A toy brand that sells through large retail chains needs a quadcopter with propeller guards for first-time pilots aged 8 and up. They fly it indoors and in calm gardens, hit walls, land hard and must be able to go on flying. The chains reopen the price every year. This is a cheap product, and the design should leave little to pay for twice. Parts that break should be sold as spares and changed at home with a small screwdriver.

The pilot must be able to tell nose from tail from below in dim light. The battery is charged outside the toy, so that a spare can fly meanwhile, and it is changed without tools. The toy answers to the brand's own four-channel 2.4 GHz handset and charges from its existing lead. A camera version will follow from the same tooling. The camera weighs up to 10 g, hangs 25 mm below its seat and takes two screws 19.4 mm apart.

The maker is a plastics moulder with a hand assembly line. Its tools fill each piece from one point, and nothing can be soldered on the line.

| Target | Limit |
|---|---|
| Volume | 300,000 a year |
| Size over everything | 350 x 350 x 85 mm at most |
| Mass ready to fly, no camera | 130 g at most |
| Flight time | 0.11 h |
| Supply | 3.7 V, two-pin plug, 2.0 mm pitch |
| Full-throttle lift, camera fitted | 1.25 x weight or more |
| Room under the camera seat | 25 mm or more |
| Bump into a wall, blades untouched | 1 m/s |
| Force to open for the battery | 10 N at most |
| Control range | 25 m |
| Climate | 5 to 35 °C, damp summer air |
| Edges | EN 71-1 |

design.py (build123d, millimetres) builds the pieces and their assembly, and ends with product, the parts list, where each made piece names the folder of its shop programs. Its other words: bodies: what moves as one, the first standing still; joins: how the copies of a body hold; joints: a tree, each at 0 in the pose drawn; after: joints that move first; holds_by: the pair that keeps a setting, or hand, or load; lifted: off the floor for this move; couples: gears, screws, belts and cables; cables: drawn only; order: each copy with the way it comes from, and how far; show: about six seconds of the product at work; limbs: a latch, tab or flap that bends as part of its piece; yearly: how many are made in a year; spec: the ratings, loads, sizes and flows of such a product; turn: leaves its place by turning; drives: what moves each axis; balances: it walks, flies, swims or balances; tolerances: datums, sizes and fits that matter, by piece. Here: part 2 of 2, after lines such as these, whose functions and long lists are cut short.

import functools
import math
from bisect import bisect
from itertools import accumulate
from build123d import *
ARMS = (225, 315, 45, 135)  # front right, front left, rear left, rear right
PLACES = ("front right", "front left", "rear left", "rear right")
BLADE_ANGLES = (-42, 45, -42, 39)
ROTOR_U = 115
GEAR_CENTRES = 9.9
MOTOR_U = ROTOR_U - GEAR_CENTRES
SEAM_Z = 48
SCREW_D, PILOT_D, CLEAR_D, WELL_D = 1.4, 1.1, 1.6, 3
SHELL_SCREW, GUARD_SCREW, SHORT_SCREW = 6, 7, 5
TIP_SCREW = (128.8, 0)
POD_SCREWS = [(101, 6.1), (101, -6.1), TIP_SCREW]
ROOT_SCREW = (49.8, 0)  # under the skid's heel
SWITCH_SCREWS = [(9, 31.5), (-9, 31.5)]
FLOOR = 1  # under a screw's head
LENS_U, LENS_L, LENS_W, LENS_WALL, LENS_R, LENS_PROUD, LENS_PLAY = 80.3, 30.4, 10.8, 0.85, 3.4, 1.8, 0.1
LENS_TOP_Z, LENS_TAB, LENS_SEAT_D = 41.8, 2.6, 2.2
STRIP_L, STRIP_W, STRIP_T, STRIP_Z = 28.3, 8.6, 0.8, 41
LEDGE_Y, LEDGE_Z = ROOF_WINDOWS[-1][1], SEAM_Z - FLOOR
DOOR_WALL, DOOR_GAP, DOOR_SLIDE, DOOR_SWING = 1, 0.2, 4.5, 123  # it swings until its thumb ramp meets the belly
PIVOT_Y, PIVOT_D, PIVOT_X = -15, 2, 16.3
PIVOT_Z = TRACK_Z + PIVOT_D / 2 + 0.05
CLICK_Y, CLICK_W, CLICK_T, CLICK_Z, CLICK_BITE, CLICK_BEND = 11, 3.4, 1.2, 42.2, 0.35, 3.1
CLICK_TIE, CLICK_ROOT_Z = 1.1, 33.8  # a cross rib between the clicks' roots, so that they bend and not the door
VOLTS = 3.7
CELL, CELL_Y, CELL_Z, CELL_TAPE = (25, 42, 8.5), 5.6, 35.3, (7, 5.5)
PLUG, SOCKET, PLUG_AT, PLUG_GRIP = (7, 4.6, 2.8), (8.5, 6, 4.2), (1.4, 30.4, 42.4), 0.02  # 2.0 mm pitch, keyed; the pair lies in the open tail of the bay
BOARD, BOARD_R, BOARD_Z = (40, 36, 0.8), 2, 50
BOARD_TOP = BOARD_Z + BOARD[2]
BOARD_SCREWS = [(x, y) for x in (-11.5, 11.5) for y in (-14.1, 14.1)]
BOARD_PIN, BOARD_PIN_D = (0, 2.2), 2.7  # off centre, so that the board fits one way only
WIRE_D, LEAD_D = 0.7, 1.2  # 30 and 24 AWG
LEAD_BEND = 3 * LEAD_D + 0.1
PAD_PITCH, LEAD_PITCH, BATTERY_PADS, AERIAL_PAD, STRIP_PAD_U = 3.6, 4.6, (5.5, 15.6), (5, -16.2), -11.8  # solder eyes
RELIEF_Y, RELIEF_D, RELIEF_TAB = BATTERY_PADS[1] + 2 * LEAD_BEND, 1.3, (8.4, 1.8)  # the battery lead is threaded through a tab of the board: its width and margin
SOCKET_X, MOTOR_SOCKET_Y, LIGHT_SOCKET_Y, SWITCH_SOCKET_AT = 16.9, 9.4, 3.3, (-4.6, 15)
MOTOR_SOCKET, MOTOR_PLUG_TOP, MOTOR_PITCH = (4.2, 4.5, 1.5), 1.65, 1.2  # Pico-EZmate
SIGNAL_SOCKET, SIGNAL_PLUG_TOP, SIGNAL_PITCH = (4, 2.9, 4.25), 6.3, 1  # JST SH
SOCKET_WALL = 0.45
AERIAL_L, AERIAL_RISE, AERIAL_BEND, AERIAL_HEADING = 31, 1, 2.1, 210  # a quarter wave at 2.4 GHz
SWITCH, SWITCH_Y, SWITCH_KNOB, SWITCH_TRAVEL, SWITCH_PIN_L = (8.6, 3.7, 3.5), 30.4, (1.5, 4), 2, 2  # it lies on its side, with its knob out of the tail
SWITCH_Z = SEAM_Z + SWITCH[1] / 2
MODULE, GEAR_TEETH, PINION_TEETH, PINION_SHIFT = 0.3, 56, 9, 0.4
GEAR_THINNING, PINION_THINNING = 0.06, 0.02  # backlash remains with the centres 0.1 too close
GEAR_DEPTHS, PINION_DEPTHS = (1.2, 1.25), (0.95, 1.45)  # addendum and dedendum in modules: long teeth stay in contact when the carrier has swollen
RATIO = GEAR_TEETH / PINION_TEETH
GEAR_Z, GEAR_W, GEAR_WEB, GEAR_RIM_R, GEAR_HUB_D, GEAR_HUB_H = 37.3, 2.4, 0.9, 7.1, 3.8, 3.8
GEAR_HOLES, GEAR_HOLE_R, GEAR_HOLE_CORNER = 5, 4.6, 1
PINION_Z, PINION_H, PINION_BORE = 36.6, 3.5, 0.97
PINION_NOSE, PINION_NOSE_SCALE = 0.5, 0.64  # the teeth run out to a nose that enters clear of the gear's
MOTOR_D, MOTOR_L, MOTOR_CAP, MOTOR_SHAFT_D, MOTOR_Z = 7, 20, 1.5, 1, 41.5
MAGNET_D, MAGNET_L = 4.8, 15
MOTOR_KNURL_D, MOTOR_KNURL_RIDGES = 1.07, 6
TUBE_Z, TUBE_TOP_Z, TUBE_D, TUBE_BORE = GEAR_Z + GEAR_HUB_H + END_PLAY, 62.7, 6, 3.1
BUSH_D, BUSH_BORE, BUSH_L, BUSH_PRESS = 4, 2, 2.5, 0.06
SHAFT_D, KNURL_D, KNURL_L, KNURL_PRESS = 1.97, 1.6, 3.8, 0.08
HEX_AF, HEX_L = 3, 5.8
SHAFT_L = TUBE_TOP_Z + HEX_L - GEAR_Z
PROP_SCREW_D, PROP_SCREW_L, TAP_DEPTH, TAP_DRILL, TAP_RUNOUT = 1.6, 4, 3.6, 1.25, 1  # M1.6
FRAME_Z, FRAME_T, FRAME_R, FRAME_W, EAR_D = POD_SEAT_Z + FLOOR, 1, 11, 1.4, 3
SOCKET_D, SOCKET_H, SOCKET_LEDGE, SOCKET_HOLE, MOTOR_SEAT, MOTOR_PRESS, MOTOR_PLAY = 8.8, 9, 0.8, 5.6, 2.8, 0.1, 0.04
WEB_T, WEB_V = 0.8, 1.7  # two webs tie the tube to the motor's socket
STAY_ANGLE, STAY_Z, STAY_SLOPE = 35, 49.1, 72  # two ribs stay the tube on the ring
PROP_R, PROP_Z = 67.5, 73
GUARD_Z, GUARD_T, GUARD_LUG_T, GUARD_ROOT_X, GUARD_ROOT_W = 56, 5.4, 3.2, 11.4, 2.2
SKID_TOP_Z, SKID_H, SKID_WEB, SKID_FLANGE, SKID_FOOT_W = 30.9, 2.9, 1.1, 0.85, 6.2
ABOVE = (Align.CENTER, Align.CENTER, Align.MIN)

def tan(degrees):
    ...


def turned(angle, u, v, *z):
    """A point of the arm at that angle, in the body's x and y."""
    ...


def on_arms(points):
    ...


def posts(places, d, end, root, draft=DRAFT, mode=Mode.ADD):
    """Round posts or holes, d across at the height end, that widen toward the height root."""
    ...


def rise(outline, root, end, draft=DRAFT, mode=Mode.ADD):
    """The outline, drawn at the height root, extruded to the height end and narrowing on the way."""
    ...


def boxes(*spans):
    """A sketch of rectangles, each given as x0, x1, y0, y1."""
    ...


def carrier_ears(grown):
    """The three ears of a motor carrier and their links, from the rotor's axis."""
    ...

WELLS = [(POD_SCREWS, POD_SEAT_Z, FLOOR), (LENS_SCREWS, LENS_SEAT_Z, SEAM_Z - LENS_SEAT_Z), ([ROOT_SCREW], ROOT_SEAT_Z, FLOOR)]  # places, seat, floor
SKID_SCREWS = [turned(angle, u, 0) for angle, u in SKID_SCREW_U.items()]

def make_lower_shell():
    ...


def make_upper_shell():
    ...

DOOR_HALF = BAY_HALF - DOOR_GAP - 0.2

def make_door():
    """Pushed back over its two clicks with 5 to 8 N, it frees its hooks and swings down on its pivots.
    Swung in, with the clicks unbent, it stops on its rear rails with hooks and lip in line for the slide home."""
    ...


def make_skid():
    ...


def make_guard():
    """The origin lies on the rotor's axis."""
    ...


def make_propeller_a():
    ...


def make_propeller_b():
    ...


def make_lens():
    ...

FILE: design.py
def make_carrier():
    """Holds shaft and motor. The origin lies on the rotor's axis."""
    motor, top = (-GEAR_CENTRES, 0), FRAME_Z + FRAME_T
    ears = [(u - ROTOR_U, v) for u, v in POD_SCREWS]
    with BuildPart() as carrier:
        with BuildSketch(mode=Mode.PRIVATE) as frame:
            Circle(FRAME_R)
            Circle(FRAME_R - FRAME_W, mode=Mode.SUBTRACT)
            with PolarLocations(FRAME_R / 2, 2, 90):
                Rectangle(FRAME_R - 1, FRAME_W)
            add(carrier_ears(0))
        rise(frame.sketch, FRAME_Z, top, 0)
        for place, d, ends in (((0, 0), TUBE_D, (TUBE_Z, TUBE_TOP_Z)), (motor, SOCKET_D, (MOTOR_Z - SOCKET_LEDGE, MOTOR_Z + SOCKET_H))):
            for end in ends:
                posts([place], d - 2 * abs(end - FRAME_Z) * tan(0.75), end, FRAME_Z, 0.75)
        webs = boxes(*[(-GEAR_CENTRES, 0, v - WEB_T / 2, v + WEB_T / 2) for v in (WEB_V, -WEB_V)])
        rise(webs, FRAME_Z, MOTOR_Z + SOCKET_H - 0.5)
        rise(webs, FRAME_Z, TUBE_Z + 0.3)
        with BuildPart():  # the stays meet the ring beside the outer ear, so that it can still give there as the nylon swells
            with BuildSketch(mode=Mode.PRIVATE) as stays:
                with PolarLocations(FRAME_R / 2 + 0.8, 2, -STAY_ANGLE, 2 * STAY_ANGLE, endpoint=True):
                    Rectangle(FRAME_R - 2, WEB_T)
            rise(stays.sketch, FRAME_Z, STAY_Z + 1)
            posts([(0, 0)], TUBE_BORE + 2, STAY_Z, FRAME_Z, STAY_SLOPE, Mode.INTERSECT)

        posts([motor], MOTOR_D - MOTOR_PRESS, MOTOR_Z, MOTOR_Z + MOTOR_SEAT, 0, Mode.SUBTRACT)
        step = MOTOR_Z + MOTOR_SEAT + 0.3  # above the seat the can slides freely, so that the teeth are in mesh before it is gripped
        posts([motor], MOTOR_D - MOTOR_PRESS, MOTOR_Z + MOTOR_SEAT, step, math.degrees(math.atan((MOTOR_PRESS + MOTOR_PLAY) / 0.6)), Mode.SUBTRACT)
        posts([motor], MOTOR_D + MOTOR_PLAY, step, MOTOR_Z + SOCKET_H, mode=Mode.SUBTRACT)
        posts([motor], SOCKET_HOLE, MOTOR_Z, GEAR_Z, 0, Mode.SUBTRACT)
        posts([(0, 0)], TUBE_BORE, FRAME_Z, TUBE_TOP_Z, mode=Mode.SUBTRACT)
        posts([(0, 0)], TUBE_BORE, FRAME_Z, TUBE_Z, mode=Mode.SUBTRACT)
        for z in (TUBE_Z, TUBE_TOP_Z - BUSH_L):
            posts([(0, 0)], BUSH_D - BUSH_PRESS, z, z + BUSH_L, 0, Mode.SUBTRACT)
        for z in (TUBE_Z, TUBE_TOP_Z, MOTOR_Z + SOCKET_H):  # lead-ins for bushes and motor
            chamfer(carrier.edges().filter_by(GeomType.CIRCLE).filter_by_position(Axis.Z, z - 0.01, z + 0.01).sort_by(SortBy.RADIUS)[0], 0.3)
        chamfer(carrier.edges().group_by(Axis.Z)[-1].sort_by(SortBy.RADIUS)[-1], 0.25)  # and for the upper shell
        posts(ears, CLEAR_D, top, FRAME_Z, 0, Mode.SUBTRACT)
    return carrier.part


def involute_teeth(count, shift, thinning, addendum, dedendum):
    """A 20 degree spur gear's outline, with one tooth on +x."""
    pitch, pressure = MODULE * count / 2, math.radians(20)
    base, root, tip = pitch * math.cos(pressure), pitch - MODULE * (dedendum - shift), pitch + MODULE * (addendum + shift)
    involute = lambda r: math.tan(math.acos(base / r)) - math.acos(base / r)
    thick = MODULE * (math.pi / 2 + 2 * shift * math.tan(pressure)) - thinning
    half = lambda r: math.degrees(thick / (2 * pitch) + involute(pitch) - involute(max(r, base)))
    foot = max(base, root)
    at = lambda r, side, tooth=0: turned(360 * tooth / count + side * half(r), r, 0)
    with BuildLine() as tooth:
        for side in (1, -1):
            ThreePointArc(at(foot, side), at((foot + tip) / 2, side), at(tip, side))
            if root < base:
                Line(at(root, side), at(base, side))
        Line(at(tip, -1), at(tip, 1))
        Line(at(root, 1), at(root, -1, 1))
    return Face(Wire([edge.rotate(Axis.Z, 360 * k / count) for k in range(count) for edge in tooth.edges()]))


def make_main_gear():
    with BuildPart() as gear:
        rise(involute_teeth(GEAR_TEETH, 0, GEAR_THINNING, *GEAR_DEPTHS), 0, GEAR_W, 0)
        posts([(0, 0)], 2 * GEAR_RIM_R, GEAR_WEB, GEAR_W, 3, Mode.SUBTRACT)
        posts([(0, 0)], GEAR_HUB_D - 0.2, GEAR_HUB_H, GEAR_WEB, 2)
        with BuildSketch() as holes:  # pear-shaped, pointing at the hub
            with PolarLocations(GEAR_HOLE_R, GEAR_HOLES):
                Polygon((-3, 0), (1.4, -2.1), (1.4, 2.1), align=None)
            fillet(holes.vertices(), GEAR_HOLE_CORNER)
        extrude(amount=GEAR_W, mode=Mode.SUBTRACT)
        posts([(0, 0)], KNURL_D - KNURL_PRESS, 0, GEAR_HUB_H, 0, Mode.SUBTRACT)
        chamfer(gear.edges().group_by(Axis.Z)[-1].sort_by(SortBy.RADIUS)[0], 0.08)
    return gear.part


def make_pinion():
    with BuildPart() as pinion:
        teeth = involute_teeth(PINION_TEETH, PINION_SHIFT, PINION_THINNING, *PINION_DEPTHS)
        loft([teeth.scale(PINION_NOSE_SCALE, about=(0, 0, 0)), Pos(0, 0, PINION_NOSE) * teeth], ruled=True)
        rise(teeth, PINION_NOSE, PINION_H, 0)
        posts([(0, 0)], PINION_BORE, 0, PINION_H, 0, Mode.SUBTRACT)
        chamfer(pinion.edges().group_by(Axis.Z)[-1].filter_by(GeomType.CIRCLE).sort_by(SortBy.LENGTH)[-1], 0.15)
    return pinion.part


# ---------------------------------------------------------------- metal pieces and boards

def make_shaft():
    """Knurled foot and shoulder for the gear, journal, and a tapped hexagon head for the propeller. Hardened and nickel plated."""
    with BuildPart() as shaft:
        with BuildSketch(Plane.XZ):
            Polygon((0, 0), (KNURL_D / 2 - 0.2, 0), (KNURL_D / 2, 0.3), (KNURL_D / 2, KNURL_L - 0.05), (SHAFT_D / 2, KNURL_L + 0.05),
                    (SHAFT_D / 2, SHAFT_L - HEX_L), (0, SHAFT_L - HEX_L), align=None)
        revolve(axis=Axis.Z)
        with BuildSketch(Plane.XY.offset(SHAFT_L - HEX_L)):
            RegularPolygon(HEX_AF / 2, 6, major_radius=False)
        extrude(amount=HEX_L)
        posts([(0, 0)], PROP_SCREW_D, SHAFT_L - TAP_DEPTH, SHAFT_L, 0, Mode.SUBTRACT)
        posts([(0, 0)], TAP_DRILL, SHAFT_L - TAP_DEPTH - TAP_RUNOUT, SHAFT_L, 0, Mode.SUBTRACT)
    return shaft.part


def make_main_board():
    with BuildPart() as board:
        with BuildSketch() as outline:
            RectangleRounded(*BOARD[:2], BOARD_R)
            add(boxes((BATTERY_PADS[0] - RELIEF_TAB[0] / 2, BATTERY_PADS[0] + RELIEF_TAB[0] / 2, 0, RELIEF_Y + RELIEF_TAB[1])))
            fillet([v for v in outline.vertices() if v.Y > BOARD[1] / 2 - 0.1 and abs(v.X - BATTERY_PADS[0]) < RELIEF_TAB[0]], 1)
            with Locations(*[(BATTERY_PADS[0] + side * LEAD_PITCH / 2, RELIEF_Y) for side in (1, -1)]):
                Circle(RELIEF_D / 2, mode=Mode.SUBTRACT)
            with Locations(*BOARD_SCREWS):
                Circle(CLEAR_D / 2, mode=Mode.SUBTRACT)
            with Locations(BOARD_PIN):
                Circle(BOARD_PIN_D / 2 + 0.1, mode=Mode.SUBTRACT)
        extrude(amount=BOARD[2])
    return board.part


def make_light_board():
    with BuildPart() as board:
        with BuildSketch():
            SlotOverall(STRIP_L, STRIP_W)
        extrude(amount=STRIP_T)
    return board.part


# ---------------------------------------------------------------- bought parts

def make_bush():
    with BuildPart() as bush:
        Cylinder(BUSH_D / 2, BUSH_L, align=ABOVE)
        Hole(BUSH_BORE / 2)
        chamfer(bush.edges().filter_by(GeomType.CIRCLE), 0.15)
    return bush.part


def make_motor_can():
    """Steel can, front bearing and the fixed magnet in its middle."""
    with BuildPart() as can:
        Cylinder(MOTOR_D / 2, MOTOR_L - MOTOR_CAP, align=ABOVE)
        fillet(can.edges().group_by(Axis.Z)[0], 0.3)
        posts([(0, 0)], MOTOR_D - 0.8, 1, MOTOR_L, 0, Mode.SUBTRACT)
        posts([(0, 0)], MAGNET_D, 1, MAGNET_L, 0)
        posts([(0, 0)], 2.6, -0.6, 0, 0)
        posts([(0, 0)], MOTOR_SHAFT_D + 0.04, -1, MOTOR_L, 0, Mode.SUBTRACT)
    return can.part


def make_motor_cap():
    with BuildPart() as cap:
        Cylinder(MOTOR_D / 2, MOTOR_CAP, align=ABOVE)
        chamfer(cap.edges().group_by(Axis.Z)[-1], 0.3)
    return cap.part


def make_motor_rotor():
    """Shaft with a straight knurl for the pinion, cup winding and commutator."""
    with BuildPart() as rotor:
        posts([(0, 0)], MAGNET_D + 1.1, 2, MAGNET_L + 1.2, 0)
        posts([(0, 0)], MAGNET_D + 0.3, 1, MAGNET_L + 0.2, 0, Mode.SUBTRACT)
        posts([(0, 0)], 2, MAGNET_L + 1.2, MOTOR_L - MOTOR_CAP - 0.1, 0)
        posts([(0, 0)], MOTOR_SHAFT_D, PINION_Z - MOTOR_Z, MAGNET_L + 1, 0)
        with BuildSketch(Plane.XY.offset(PINION_Z - MOTOR_Z + PINION_NOSE + 0.2)):
            with PolarLocations(MOTOR_KNURL_D / 2 - 0.06, MOTOR_KNURL_RIDGES):
                RegularPolygon(0.06, 4)
        extrude(amount=PINION_H - PINION_NOSE - 0.4)
    return rotor.part


def make_battery():
    """A pouch cell, thinner at the taped end that holds its protection circuit."""
    with BuildPart() as cell:
        with Locations((0, -CELL_TAPE[0] / 2, 0)):
            Box(CELL[0], CELL[1] - CELL_TAPE[0], CELL[2], align=ABOVE)
        fillet(cell.edges(), 1.5)
        with BuildPart():
            with Locations((0, CELL[1] / 2 - CELL_TAPE[0] / 2 - 1, 0.5)):
                Box(CELL[0] - 1, CELL_TAPE[0] + 2, CELL_TAPE[1], align=ABOVE)
            fillet(edges(), 1)
    return cell.part


def plug_section(play):
    with BuildSketch(Plane.YZ) as section:
        Rectangle(PLUG[1] + 2 * play, PLUG[2] + 2 * play)
        with Locations((0, PLUG[2] / 2)):
            Rectangle(1 + 2 * play, 0.7 + 2 * play)  # key
    return section.sketch


def make_plug():
    with BuildPart() as plug:
        extrude(plug_section(0), amount=PLUG[0] / 2, both=True)
        with Locations((-PLUG[0] / 2, 0, 0)):
            Box(1.2, *SOCKET[1:])
    return plug.part


def make_socket():
    with BuildPart() as socket:
        with Locations((SOCKET[0] / 2 - 1, 0, 0)):
            Box(*SOCKET)
        extrude(plug_section(-PLUG_GRIP), amount=PLUG[0] / 2, both=True, mode=Mode.SUBTRACT)
    return socket.part


def keyed_pocket(size, play):
    """The opening of a socket on the main board, keyed by two bevelled corners."""
    x, y = size[0] / 2 - SOCKET_WALL + play, size[1] / 2 - SOCKET_WALL + play
    with BuildSketch() as pocket:
        Rectangle(2 * x, 2 * y)
        chamfer(pocket.vertices().group_by(Axis.Y)[-1], 0.5)
    return pocket.sketch


def board_socket(size):
    with BuildPart() as socket:
        Box(*size, align=ABOVE)
        rise(keyed_pocket(size, -PLUG_GRIP), SOCKET_WALL, size[2], 0, Mode.SUBTRACT)
    return socket.part


def board_plug(size, top):
    with BuildPart() as plug:
        rise(keyed_pocket(size, 0), SOCKET_WALL, top, 0)
        chamfer(plug.edges().group_by(Axis.Z)[0], 0.15)
    return plug.part


def make_motor_socket():
    """Its plug is pressed in from above, and the wires leave flat, toward -y."""
    with BuildPart() as socket:
        add(board_socket(MOTOR_SOCKET))
        rise(boxes((-MOTOR_PITCH, MOTOR_PITCH, -MOTOR_SOCKET[1], 0)), MOTOR_PLUG_TOP - WIRE_D - 0.1, MOTOR_PLUG_TOP, 0, Mode.SUBTRACT)
    return socket.part


def make_motor_plug():
    return board_plug(MOTOR_SOCKET, MOTOR_PLUG_TOP)


def make_signal_socket():
    return board_socket(SIGNAL_SOCKET)


def make_signal_plug():
    return board_plug(SIGNAL_SOCKET, SIGNAL_PLUG_TOP)


def make_aerial():
    with BuildPart() as aerial:
        with BuildLine(Plane.XZ):
            stem = Line((0, 0), (0, AERIAL_RISE))
            bend = JernArc((0, AERIAL_RISE), (0, 1), AERIAL_BEND, -90)
            corner = (AERIAL_BEND, AERIAL_RISE + AERIAL_BEND)
            PolarLine(corner, AERIAL_L - stem.length - bend.length, 0)
        with BuildSketch():
            Circle(WIRE_D / 2)
        sweep()
    return aerial.part


def make_switch_body():
    with BuildPart() as body:
        Box(*SWITCH, align=ABOVE)
        with Locations((0, 0, 0.3)):
            Box(3.5 + SWITCH_TRAVEL, 2.6, 1.6, align=ABOVE, mode=Mode.SUBTRACT)
        Box(SWITCH_KNOB[0] + SWITCH_TRAVEL + 0.1, SWITCH_KNOB[0] + 0.1, 1, align=ABOVE, mode=Mode.SUBTRACT)
        with Locations((0, 0, SWITCH[2])):
            with GridLocations(SWITCH_TRAVEL, 0, 3, 1):
                Box(0.5, 0.3, SWITCH_PIN_L, align=ABOVE)
    return body.part


def make_switch_slider():
    with BuildPart() as slider:
        with Locations((0, 0, 0.35)):
            Box(3.5, 2.5, 1.5, align=ABOVE)
        with Locations((0, 0, -SWITCH_KNOB[1])):
            Box(SWITCH_KNOB[0], SWITCH_KNOB[0], SWITCH_KNOB[1] + 0.35, align=ABOVE)
    return slider.part


def screw(d, length, head_d, head_h, point):
    """A cross-recessed pan head screw; the origin lies under the head."""
    with BuildPart() as part:
        Cylinder(head_d / 2, head_h, align=ABOVE)
        fillet(part.edges().group_by(Axis.Z)[-1], head_h * 0.45)
        with BuildSketch(Plane.XZ):
            Polygon((0, 0), (0, -length), (point[0] / 2, -length), (d / 2, point[1] - length), (d / 2, 0), align=None)
        revolve(axis=Axis.Z)
        with Locations((0, 0, head_h)):
            for angle in (0, 90):
                Box(d * 1.05, d / 4, head_h * 1.2, rotation=(0, 0, angle), mode=Mode.SUBTRACT)
    return part.part


def make_tapping_screw(length):
    return screw(SCREW_D, length, 2.66, 1.16, (0.3, 1.12))


def make_propeller_screw():
    return screw(PROP_SCREW_D, PROP_SCREW_L, 3.2, 1.3, (1.2, 0.2))


def arm(angle, u, z):
    return Rot(0, 0, angle) * Pos(u, 0, z)


def rotor(k, z):
    return Pos(*turned(ARMS[k], ROTOR_U, 0), z) * Rot(0, 0, BLADE_ANGLES[k])


def arm_socket(angle, y):
    """Where the socket for that arm's motor or light stands on the main board: x, y, and how it is turned."""
    sx, sy = (math.copysign(1, v) for v in turned(angle, 1, 0))
    return sx * SOCKET_X, sy * y, sx * 90


MOTOR_SOCKETS = [arm_socket(angle, MOTOR_SOCKET_Y) for angle in ARMS]
SIGNAL_SOCKETS = [*(arm_socket(angle, LIGHT_SOCKET_Y) for angle in ARMS), (*SWITCH_SOCKET_AT, 0)]  # four lights and the switch


def on_board(sockets):
    return [Pos(x, y, BOARD_TOP) * Rot(0, 0, turn) for x, y, turn in sockets]


def from_below(places, z):
    return [Pos(x, y, z) * Rot(180, 0, 0) for x, y in places]


if __name__ == "__main__":
    skid, guard, lens, carrier, light_board = make_skid(), make_guard(), make_lens(), make_carrier(), make_light_board()
    propeller_a, propeller_b, main_gear, pinion, shaft, bush = make_propeller_a(), make_propeller_b(), make_main_gear(), make_pinion(), make_shaft(), make_bush()
    motor_can, motor_cap, motor_rotor = make_motor_can(), make_motor_cap(), make_motor_rotor()
    shell_screw, guard_screw, short_screw = (make_tapping_screw(length) for length in (SHELL_SCREW, GUARD_SCREW, SHORT_SCREW))
    propeller_screw = make_propeller_screw()
    motor_socket, motor_plug, signal_socket, signal_plug = make_motor_socket(), make_motor_plug(), make_signal_socket(), make_signal_plug()
    on_side = Pos(0, SWITCH_Y + SWITCH[2] / 2, SWITCH_Z) * Rot(90, 0, 0)
    shell_screws = [place for places, seat, _ in WELLS for place in from_below(on_arms(places), seat)] + from_below(SWITCH_SCREWS, LEDGE_Z)

    assembly = Compound(children=[
        Location() * make_lower_shell(),  # Lower shell-1
        Location() * make_upper_shell(),  # Upper shell-1
        Location() * make_door(),  # Battery door-1
        *[Rot(0, 0, angle) * skid for angle in (0, 180)],  # Skid
        *[arm(angle, ROTOR_U, 0) * guard for angle in ARMS],  # Guard
        *[rotor(k, PROP_Z) * propeller_a for k in (1, 3)],  # Propeller A
        *[rotor(k, PROP_Z) * propeller_b for k in (0, 2)],  # Propeller B
        *[arm(angle, LENS_U, LENS_TOP_Z) * lens for angle in ARMS[:2]],  # Red lens
        *[arm(angle, LENS_U, LENS_TOP_Z) * lens for angle in ARMS[2:]],  # Green lens
        *[arm(angle, LENS_U, STRIP_Z + STRIP_T) * Rot(180, 0, 0) * light_board for angle in ARMS[:2]],  # Front light board
        *[arm(angle, LENS_U, STRIP_Z + STRIP_T) * Rot(180, 0, 0) * light_board for angle in ARMS[2:]],  # Rear light board
        *[arm(angle, ROTOR_U, 0) * carrier for angle in ARMS],  # Motor carrier
        *[arm(angle, ROTOR_U, z) * bush for z in (TUBE_Z, TUBE_TOP_Z - BUSH_L) for angle in ARMS],  # Bush
        *[rotor(k, GEAR_Z) * shaft for k in range(4)],  # Rotor shaft
        *[arm(angle, ROTOR_U, GEAR_Z) * Rot(0, 0, 180 / GEAR_TEETH) * main_gear for angle in ARMS],  # Main gear
        *[arm(angle, MOTOR_U, PINION_Z) * pinion for angle in ARMS],  # Pinion
        *[arm(angle, MOTOR_U, MOTOR_Z) * motor_can for angle in ARMS[::2]],  # Motor can
        *[arm(angle, MOTOR_U, MOTOR_Z + MOTOR_L - MOTOR_CAP) * motor_cap for angle in ARMS[::2]],  # Motor end cap
        *[arm(angle, MOTOR_U, MOTOR_Z) * motor_rotor for angle in ARMS[::2]],  # Motor rotor
        *[arm(angle, MOTOR_U, MOTOR_Z) * motor_can for angle in ARMS[1::2]],  # Clockwise motor can
        *[arm(angle, MOTOR_U, MOTOR_Z + MOTOR_L - MOTOR_CAP) * motor_cap for angle in ARMS[1::2]],  # Clockwise motor end cap
        *[arm(angle, MOTOR_U, MOTOR_Z) * motor_rotor for angle in ARMS[1::2]],  # Clockwise motor rotor
        Pos(0, 0, BOARD_Z) * make_main_board(),  # Main board-1
        *[place * motor_socket for place in on_board(MOTOR_SOCKETS)],  # Motor socket
        *[place * motor_plug for place in on_board(MOTOR_SOCKETS)],  # Motor plug
        *[place * signal_socket for place in on_board(SIGNAL_SOCKETS)],  # Signal socket
        *[place * signal_plug for place in on_board(SIGNAL_SOCKETS)],  # Signal plug
        Pos(*AERIAL_PAD, BOARD_TOP) * Rot(0, 0, AERIAL_HEADING) * make_aerial(),  # Aerial-1
        Pos(0, CELL_Y, CELL_Z) * make_battery(),  # Battery-1
        Pos(PLUG_AT) * Rot(90, 0, 0) * Rot(0, 0, 180) * make_plug(),  # Battery plug-1
        Pos(PLUG_AT) * Rot(90, 0, 0) * Rot(0, 0, 180) * make_socket(),  # Battery socket-1
        on_side * make_switch_body(),  # Switch body-1
        on_side * Pos(SWITCH_TRAVEL / 2, 0, 0) * make_switch_slider(),  # Switch slider-1
        *[place * shell_screw for place in shell_screws],  # Shell screw
        *[place * shell_screw for place in from_below(SKID_SCREWS, SKID_TOP_Z - SKID_WEB)],  # Skid screw
        *[arm(angle, TIP_SCREW[0], GUARD_Z + GUARD_LUG_T) * guard_screw for angle in ARMS],  # Guard screw
        *[Pos(x, y, BOARD_TOP) * short_screw for x, y in BOARD_SCREWS],  # Board screw
        *[rotor(k, TUBE_TOP_Z + HEX_L + FLOOR) * propeller_screw for k in range(4)],  # Propeller screw
    ])


def copies(name, *numbers):
    return [f"{name}-{n}" for n in numbers]


def wire(d, colour, *points):
    return {"d": d, "finish": f"{colour} plastic", "through": [["frame", list(at), list(way)] for at, way in points]}


def plug_pins(socket, pitch, back, z):
    """Where the wires of pin 1 and pin 2 leave a plug on the main board."""
    x, y, turn = socket
    return [(x + dx, y + dy, BOARD_TOP + z) for dx, dy in (turned(turn, side * pitch / 2, -back) for side in (-1, 1))]


def arm_wires(k, colours):
    """Two wires to the motor's end cap and two to the light board, from their plugs and on both sides of the bosses."""
    angle, wires = ARMS[k], []
    at = lambda u, v, z, way=(1, 0, 0): (turned(angle, u, v, z), turned(angle, *way))
    hand, outward = 1 if angle % 180 == 45 else -1, turned(MOTOR_SOCKETS[k][2], 0, -1, 0)
    motor_pins = plug_pins(MOTOR_SOCKETS[k], MOTOR_PITCH, MOTOR_SOCKET[1] / 2 - SOCKET_WALL, MOTOR_PLUG_TOP - WIRE_D / 2 - 0.05)
    light_pins = plug_pins(SIGNAL_SOCKETS[k], SIGNAL_PITCH, 0, SIGNAL_PLUG_TOP)
    for side, motor_pin, light_pin, colour, light_colour in zip((-1, 1), motor_pins, light_pins, colours, ("red", "black")):  # plus lies toward -v
        wires.append(wire(WIRE_D, colour, (motor_pin, outward), at(32, side * 0.8 - hand * 7, 53, (1, hand * 0.5, 0)), at(ROOT_SCREW[0], side * 3.6, 53), at(LENS_U - 8, side * 3, 51),
                          at(88, side * 2, 51), at(95, side * 0.5, 56, (1, 0, 0.9)), at(MOTOR_U - MOTOR_D / 2, side * 0.5, MOTOR_Z + MOTOR_L - 0.9, (1, 0, 0.3))))
        wires.append(wire(WIRE_D, light_colour, (light_pin, UP), at(19, side * 0.6 - hand * 8, 60.8, (1, hand * 0.3, 0)), at(38, side * 2 - hand, 51, (1, 0, -0.4)), at(ROOT_SCREW[0], side * 3.6, 49.5),
                          at(63, side * PAD_PITCH / 2, 47), at(LENS_U + STRIP_PAD_U, side * PAD_PITCH / 2, STRIP_Z + STRIP_T, DOWN)))
    return wires


def battery_wires():
    """30 mm from the cell to its plug. From the board's eyes over and down through its tab, and then 50 mm to the socket,
    which so comes 30 mm clear of the belly; the slack lies in a loop in the hull, above the rear window."""
    (x, y, z), wires = PLUG_AT, []
    left, right, back = (-1, 0, 0), (1, 0, 0), (0, 1, 0)
    plug_end, socket_end, tape_z = x + PLUG[0] / 2 + 0.6, x - SOCKET[0] + 1, CELL_Z + 0.5 + CELL_TAPE[1]
    for side, colour in ((-1, "red"), (1, "black")):
        pin_z, run_y = z - side, 21.3 + side * 0.7
        wires.append(wire(LEAD_D, colour, ((-11, run_y, tape_z), (1, 0, 0.4)), ((-7.5, run_y, tape_z + 0.7), right), ((4.5, run_y, tape_z + 0.7), right),
                          ((plug_end + 4.1, (run_y + y) / 2, pin_z + 0.3), back), ((plug_end, y, pin_z), left)))
        eye, loop, hub = BATTERY_PADS[0] + side * LEAD_PITCH / 2, 4.6 + side * 0.7, -4.8
        wires.append(wire(LEAD_D, colour, ((eye, BATTERY_PADS[1], BOARD_TOP), UP), ((eye, RELIEF_Y - LEAD_BEND, BOARD_TOP + LEAD_BEND), back),
                          ((eye, RELIEF_Y, BOARD_TOP), DOWN), ((eye, RELIEF_Y, BOARD_Z), DOWN), ((eye - loop, RELIEF_Y, BOARD_Z - loop), left),
                          ((hub, RELIEF_Y, BOARD_Z - loop), left), ((hub - loop, 22, BOARD_Z), UP), ((hub, 21, BOARD_Z + loop), right), ((hub + loop, 21, BOARD_Z - 1), DOWN),
                          ((hub - 0.6, 21, BOARD_Z - 1.1 - loop), left), ((socket_end - 3.9, 26.2, pin_z + 0.5 + side * 0.3), (0, 1, -0.2)), ((socket_end, y, pin_z), right)))
    return wires


def switch_wires():
    """From the middle pin and the one at -x to their plug: as drawn the switch is off."""
    y = SWITCH_Y - SWITCH[2] / 2 - SWITCH_PIN_L
    return [wire(WIRE_D, "white", ((pin, y, SWITCH_Z), (0, -1, 0)), ((pin, y - 2.4, SWITCH_Z + 2.4), UP), ((pin, y - 2.6, 56.5), UP),
                 (((pin + plug[0]) / 2, 19.5, 60.8), (-0.4, -1, 0)), (plug, DOWN))
            for pin, plug in zip((-SWITCH_TRAVEL, 0), plug_pins(SIGNAL_SOCKETS[-1], SIGNAL_PITCH, 0, SIGNAL_PLUG_TOP))]


EACH = (1, 2, 3, 4)
PROPELLERS = ["Propeller B-1", "Propeller A-1", "Propeller B-2", "Propeller A-2"]
LENSES = copies("Red lens", 1, 2) + copies("Green lens", 1, 2)
LIGHT_BOARDS = copies("Front light board", 1, 2) + copies("Rear light board", 1, 2)
SOCKETS, PLUGS = (copies(f"Motor {half}", *EACH) + copies(f"Signal {half}", *EACH, 5) for half in ("socket", "plug"))
SPINS = (1, -1, 1, -1)
UP, DOWN = [0, 0, 1], [0, 0, -1]
MOTOR = "coreless brushed DC motor 0720, 3.7 V, 1.2 A, 45000 rpm, knurled shaft"
CCW_MOTOR, CW_MOTOR = f"{MOTOR}, anticlockwise, white and black leads", f"{MOTOR}, clockwise, red and blue leads"  # seen from the shaft's end
CANS, CAPS, ARMATURES = ([f"{hand} {part}-{n}" for n in (1, 2) for hand in ("Motor", "Clockwise motor")] for part in ("can", "end cap", "rotor"))
SLIDE_SWITCH = "slide switch SS12D00, 0.5 A"

product = {
    "name": "Geared toy quadcopter with propeller guards",
    "yearly": 300000,
    "pieces": {
        "Lower shell": {"folder": "lower_shell", "material": "ABS", "finish": "white plastic"},
        "Upper shell": {"folder": "upper_shell", "material": "ABS", "finish": "white plastic"},
        "Battery door": {"folder": "door", "material": "ABS", "finish": "white plastic"},
        "Skid": {"folder": "skid", "material": "PP", "finish": "white plastic"},
        "Guard": {"folder": "guard", "material": "PP", "finish": "white plastic"},
        "Propeller A": {"folder": "propeller_a", "material": "PP", "finish": "white plastic"},
        "Propeller B": {"folder": "propeller_b", "material": "PP", "finish": "white plastic"},
        "Red lens": {"folder": "lens", "material": "PS", "finish": "#f07882 clear plastic"},
        "Green lens": {"folder": "lens", "material": "PS", "finish": "#78c8c8 clear plastic"},
        "Front light board": {"folder": "front_light_board", "material": "FR4", "finish": "white plastic"},
        "Rear light board": {"folder": "rear_light_board", "material": "FR4", "finish": "white plastic"},
        "Main board": {"folder": "main_board", "material": "FR4", "finish": "red plastic"},
        "Motor carrier": {"folder": "carrier", "material": "PA6", "finish": "white plastic"},
        "Rotor shaft": {"folder": "shaft", "material": "bolt steel 23MnB4", "finish": "nickel",
                        "threads": [{"male": False, "d": PROP_SCREW_D, "pitch": 0.35, "from": [0, 0, SHAFT_L], "to": [0, 0, SHAFT_L - TAP_DEPTH]}]},
        "Main gear": {"folder": "main_gear", "material": "acetal (POM)", "finish": "#eeeee6 plastic"},
        "Pinion": {"folder": "pinion", "material": "PA6", "finish": "#eeeee6 plastic"},
        "Bush": {"bought": f"oil-filled sintered bronze bush {BUSH_BORE} x {BUSH_D} x {BUSH_L}", "material": "sintered bronze", "finish": "bronze", "grams": 0.16},
        **{name: entry for hand, motor in (("Motor", CCW_MOTOR), ("Clockwise motor", CW_MOTOR)) for name, entry in (
            (f"{hand} can", {"bought": motor, "material": "steel", "finish": "nickel", "grams": 2.7}),
            (f"{hand} end cap", {"bought": motor, "material": "PA6", "finish": "black plastic", "grams": 0.1}),
            (f"{hand} rotor", {"bought": motor, "material": "steel", "finish": "steel", "grams": 0.5}))},
        "Motor socket": {"bought": "Pico-EZmate two-pin board header, 1.2 mm pitch, 2.5 A", "material": "PA6", "finish": "black plastic", "grams": 0.03},
        "Motor plug": {"bought": "Pico-EZmate two-pin keyed plug, 1.2 mm pitch, 2.5 A, on the motor's leads", "material": "PA6", "finish": "black plastic", "grams": 0.02},
        "Signal socket": {"bought": "JST SH two-pin board header, 1.0 mm pitch, 1 A", "material": "PA6", "finish": "#eeeee6 plastic", "grams": 0.05},
        "Signal plug": {"bought": "JST SH two-pin keyed plug, 1.0 mm pitch, 1 A, with crimped leads", "material": "PA6", "finish": "white plastic", "grams": 0.03},
        "Battery": {"bought": "LiPo pouch cell 852542, 3.7 V 500 mAh 25C, with protection circuit and thermistor", "finish": "aluminium", "grams": 15},
        "Battery plug": {"bought": "keyed two-pin plug, 2.0 mm pitch, solid pins, 9 A, on the cell's lead", "material": "PA6", "finish": "white plastic", "grams": 0.2},
        "Battery socket": {"bought": "keyed two-pin socket, 2.0 mm pitch, 9 A, on the board's lead", "material": "PA6", "finish": "white plastic", "grams": 0.2},
        "Aerial": {"bought": f"2.4 GHz wire aerial, {AERIAL_L} mm", "material": "copper", "finish": "grey plastic", "grams": 0.05},
        "Switch body": {"bought": SLIDE_SWITCH, "material": "steel", "finish": "nickel", "grams": 0.25},
        "Switch slider": {"bought": SLIDE_SWITCH, "material": "acetal (POM)", "finish": "black plastic", "grams": 0.03},
        "Shell screw": {"bought": f"TAPPING {SCREW_D}x{SHELL_SCREW}", "finish": "blackened steel"},
        "Skid screw": {"bought": f"TAPPING {SCREW_D}x{SHELL_SCREW}", "finish": "blackened steel"},

        "Guard screw": {"bought": f"TAPPING {SCREW_D}x{GUARD_SCREW}", "finish": "blackened steel"},
        "Board screw": {"bought": f"TAPPING {SCREW_D}x{SHORT_SCREW}", "finish": "blackened steel"},
        "Propeller screw": {"bought": f"ISO7045 M{PROP_SCREW_D}x{PROP_SCREW_L} with nylon patch", "finish": "blackened steel"},
    },
    "bodies": {
        "frame": ["Lower shell-1"],
        "door": ["Battery door-1"],
        "slider": ["Switch slider-1"],
        **{f"rotor {place}": [f"Rotor shaft-{n}", f"Main gear-{n}", prop, f"Propeller screw-{n}"] for n, place, prop in zip(EACH, PLACES, PROPELLERS)},
        **{f"motor {place}": [armature, f"Pinion-{n}"] for n, place, armature in zip(EACH, PLACES, ARMATURES)},
    },
    "joins": [
        *[[f"Bush-{n + upper}", f"Motor carrier-{n}", "press"] for n in EACH for upper in (0, 4)],
        *[[can, f"Motor carrier-{n}", "press"] for n, can in zip(EACH, CANS)],
        *[[f"Main gear-{n}", f"Rotor shaft-{n}", "press"] for n in EACH],
        *[[f"Pinion-{n}", armature, "press"] for n, armature in zip(EACH, ARMATURES)],
        *[[socket, "Main board-1", "solder"] for socket in SOCKETS],
        *[[plug, socket, "press"] for plug, socket in zip(PLUGS, SOCKETS)],  # their contacts grip
        ["Battery plug-1", "Battery socket-1", "press"],  # its contacts grip, and it is pulled apart for each charge
        ["Aerial-1", "Main board-1", "solder"],  # its bared end goes through the eye J11
        ["Battery door-1", "Lower shell-1", "snap"],  # the door is bowed until its pivots spring over their tracks
    ],
    "joints": [
        *[{"name": f"{part} {place}", "type": "hinge", "on": "frame", "moves": f"{part} {place}", "at": turned(angle, u, 0, SEAM_Z), "axis": UP}
          for part, u in (("rotor", ROTOR_U), ("motor", MOTOR_U)) for angle, place in zip(ARMS, PLACES)],
        {"name": "door", "type": "turn-slide", "on": "frame", "moves": "door", "at": [0, PIVOT_Y, PIVOT_Z], "axis": [0, 1, 0], "about": [-1, 0, 0],
         "range": {"slide": [0, DOOR_SLIDE], "turn": [0, DOOR_SWING]}, "after": {"click left": CLICK_BEND, "click right": CLICK_BEND, "door.slide": DOOR_SLIDE}, "lifted": True, "holds_by": ["Battery door-1", "Lower shell-1"]},
        {"name": "switch", "type": "slide", "on": "frame", "moves": "slider", "at": [0, SWITCH_Y, SWITCH_Z], "axis": [-1, 0, 0], "range": [0, SWITCH_TRAVEL],
         "holds_by": ["Switch slider-1", "Switch body-1"]},
    ],
    "couples": [{"follows": f"motor {place}", "drive": f"rotor {place}", "ratio": -RATIO, "between": [f"Pinion-{n}", f"Main gear-{n}"]} for n, place in zip(EACH, PLACES)],
    # At the propeller: hover takes 3.5 N mm at 4400 rpm; on a full cell it reaches 5500 rpm, and the four lift 1.5 times the weight.
    "drives": [{"joint": f"rotor {place}", "by": [can, armature], "rated": 0.0047, "peak": 0.008, "speed": 33000, "brake": False} for place, can, armature in zip(PLACES, CANS, ARMATURES)],
    "balances": True,
    # The press fits of a drive are held on the tight side, so that they still grip when they are damp and warm.
    "tolerances": {
        "Motor carrier": {"datums": [[FRAME_R - FRAME_W / 2, 0, FRAME_Z], [(BUSH_D - BUSH_PRESS) / 2, 0, TUBE_Z + BUSH_L / 2]],
                          "features": [{"at": [-GEAR_CENTRES - (MOTOR_D - MOTOR_PRESS) / 2, 0, MOTOR_Z + MOTOR_SEAT / 2], "size": [-0.065, 0.02], "position": 0.12},
                                       *[{"at": [(BUSH_D - BUSH_PRESS) / 2, 0, z], "size": [-0.05, 0.02]} for z in (TUBE_Z + BUSH_L / 2, TUBE_TOP_Z - BUSH_L / 2)]]},
        "Pinion": {"features": [{"at": [PINION_BORE / 2, 0, PINION_H / 2], "size": [-0.045, 0.02]}]},
        "Main gear": {"features": [{"at": [(KNURL_D - KNURL_PRESS) / 2, 0, GEAR_HUB_H / 2], "size": [-0.045, 0.02]}]},
        "Rotor shaft": {"features": [{"at": [KNURL_D / 2, 0, KNURL_L / 2], "size": [-0.025, 0.025]}]},
    },
    "limbs": [{"name": f"click {name}", "of": "Battery door-1", "at": [side * (DOOR_HALF - CLICK_T / 2), CLICK_Y, CLICK_ROOT_Z], "axis": [0, -side, 0], "range": [0, CLICK_BEND],
               "box": [[side * DOOR_HALF - 1.5, CLICK_Y - CLICK_W, CLICK_ROOT_Z], [side * DOOR_HALF + 1.5, CLICK_Y + CLICK_W, CLICK_Z + 1]]} for name, side in (("left", 1), ("right", -1))],
    # Rails: VBAT 3.7 V from the cell, 3.6 A in hover, 5.6 A at full throttle, 8 A while speeding up, by the keyed plug and 24 AWG leads to J1.
    # VSW 3.7 V behind the P-channel switch Q6 (35 A), whose gate the slide switch in the tail pulls down by two white wires (plug J2): off, it cuts all four drives.
    # +2V8 from the regulator U4, 40 mA: controller U1, receiver U2 with its wire aerial (J11), inertial sensor U3.
    # Motors: 0.9 A each in hover, 2 A while speeding up, from VSW by the plugs J3 to J6 and 30 AWG, through the low-side MOSFETs Q1 to Q4 (under 40 mOhm with 2.8 V on the gate, with flyback diodes).
    # Each returns through a 20 mOhm shunt of its own (R12 to R15) that U1 reads in every PWM pulse. A blocked motor draws 5 A; over 3 A for 0.1 s stops all four
    # until the throttle is closed, by when the MOSFET (1 W) has warmed by 25 K and the winding by 15 K.
    # Lights: 20 mA each, from VSW through Q5, by the plugs J7 to J10 and 30 AWG. There are no brakes, encoders or fans.
    "cables": [
        *[lead for k, spin in enumerate(SPINS) for lead in arm_wires(k, ("white", "black") if spin > 0 else ("red", "blue"))],
        *battery_wires(),
        *switch_wires(),
    ],
    "order": [
        *[{"group": f"motor {n}", "steps": [
            {"put": list(motor)},
            {"put": [f"Pinion-{n}"], "from": DOWN, "travel": 6}]} for n, motor in zip(EACH, zip(CANS, CAPS, ARMATURES))],
        *[{"group": f"drive {n}", "steps": [
            {"put": [f"Motor carrier-{n}"]},
            {"put": [f"Bush-{n}"], "from": DOWN, "travel": 6},
            {"put": [f"Bush-{n + 4}"], "from": UP, "travel": 6},
            {"put": [f"Rotor shaft-{n}"], "from": UP, "travel": 30},
            {"put": [f"Main gear-{n}"], "from": DOWN, "travel": 8},  # on a flat anvil, up to the shoulder and flush with the shaft's end
            {"put": [f"@motor {n}"], "from": UP, "travel": 30}]} for n in EACH],  # the pinion's nose finds the mesh while the can still slides
        # All soldering is done aside: aerial and battery lead to the main board, and a lead with a plug to each light board and to the switch.
        {"group": "board", "steps": [
            {"put": ["Main board-1"]},
            {"put": SOCKETS, "from": UP, "travel": 8},
            {"put": ["Aerial-1"], "from": UP, "travel": 10}]},
        {"put": ["Lower shell-1"]},
        {"put": LENSES, "from": UP, "travel": 22},
        {"put": LIGHT_BOARDS, "from": UP, "travel": 15},
        {"put": ["Switch body-1", "Switch slider-1"], "from": UP, "travel": 12},
        {"put": ["Battery socket-1"], "path": [[0, -9, 0], [0, 0, 20]]},  # on the board's lead, down through the rear window
        {"put": ["@board"], "from": UP, "travel": 12},
        {"put": copies("Board screw", *EACH), "from": UP, "travel": 12},
        *[{"put": [f"@drive {n}"], "from": UP, "travel": 20} for n in EACH],  # each drops into its three nests
        {"put": PLUGS, "from": UP, "travel": 10},
        {"put": ["Upper shell-1"], "from": UP, "travel": 30},
        {"put": copies("Shell screw", *range(1, 27)), "from": DOWN, "travel": 45},
        {"put": copies("Skid", 1, 2), "from": DOWN, "travel": 20},
        {"put": copies("Skid screw", *EACH), "from": DOWN, "travel": 40},
        {"put": copies("Guard", *EACH), "from": UP, "travel": 20},
        {"put": copies("Guard screw", *EACH), "from": UP, "travel": 25},
        {"put": PROPELLERS, "from": UP, "travel": 15},
        {"put": copies("Propeller screw", *EACH), "from": UP, "travel": 12},
        {"put": ["Battery-1"], "from": DOWN, "travel": 45},
        {"put": ["Battery plug-1"], "path": [[5.5, 0, 0], [0, 0, -20]]},  # on the cell's lead; the pair is mated outside the bay and laid in behind the cell
        {"put": ["Battery door-1"], "path": [[0, DOOR_SLIDE, 0], [0, 0, -50]]},
    ],
    "show": [
        {"move": {"switch": SWITCH_TRAVEL}, "seconds": 0.3},
        {"light": True, "seconds": 0.4},
        {"move": {f"rotor {place}": spin * 360 for place, spin in zip(PLACES, SPINS)}, "seconds": 1.5},
        {"move": {f"rotor {place}": spin * 2520 for place, spin in zip(PLACES, SPINS)}, "seconds": 4, "steady": True},
    ],
    "spec": {"size": [326, 326, 75], "grams": 101, "volts": VOLTS, "run_hours": 0.11},
}
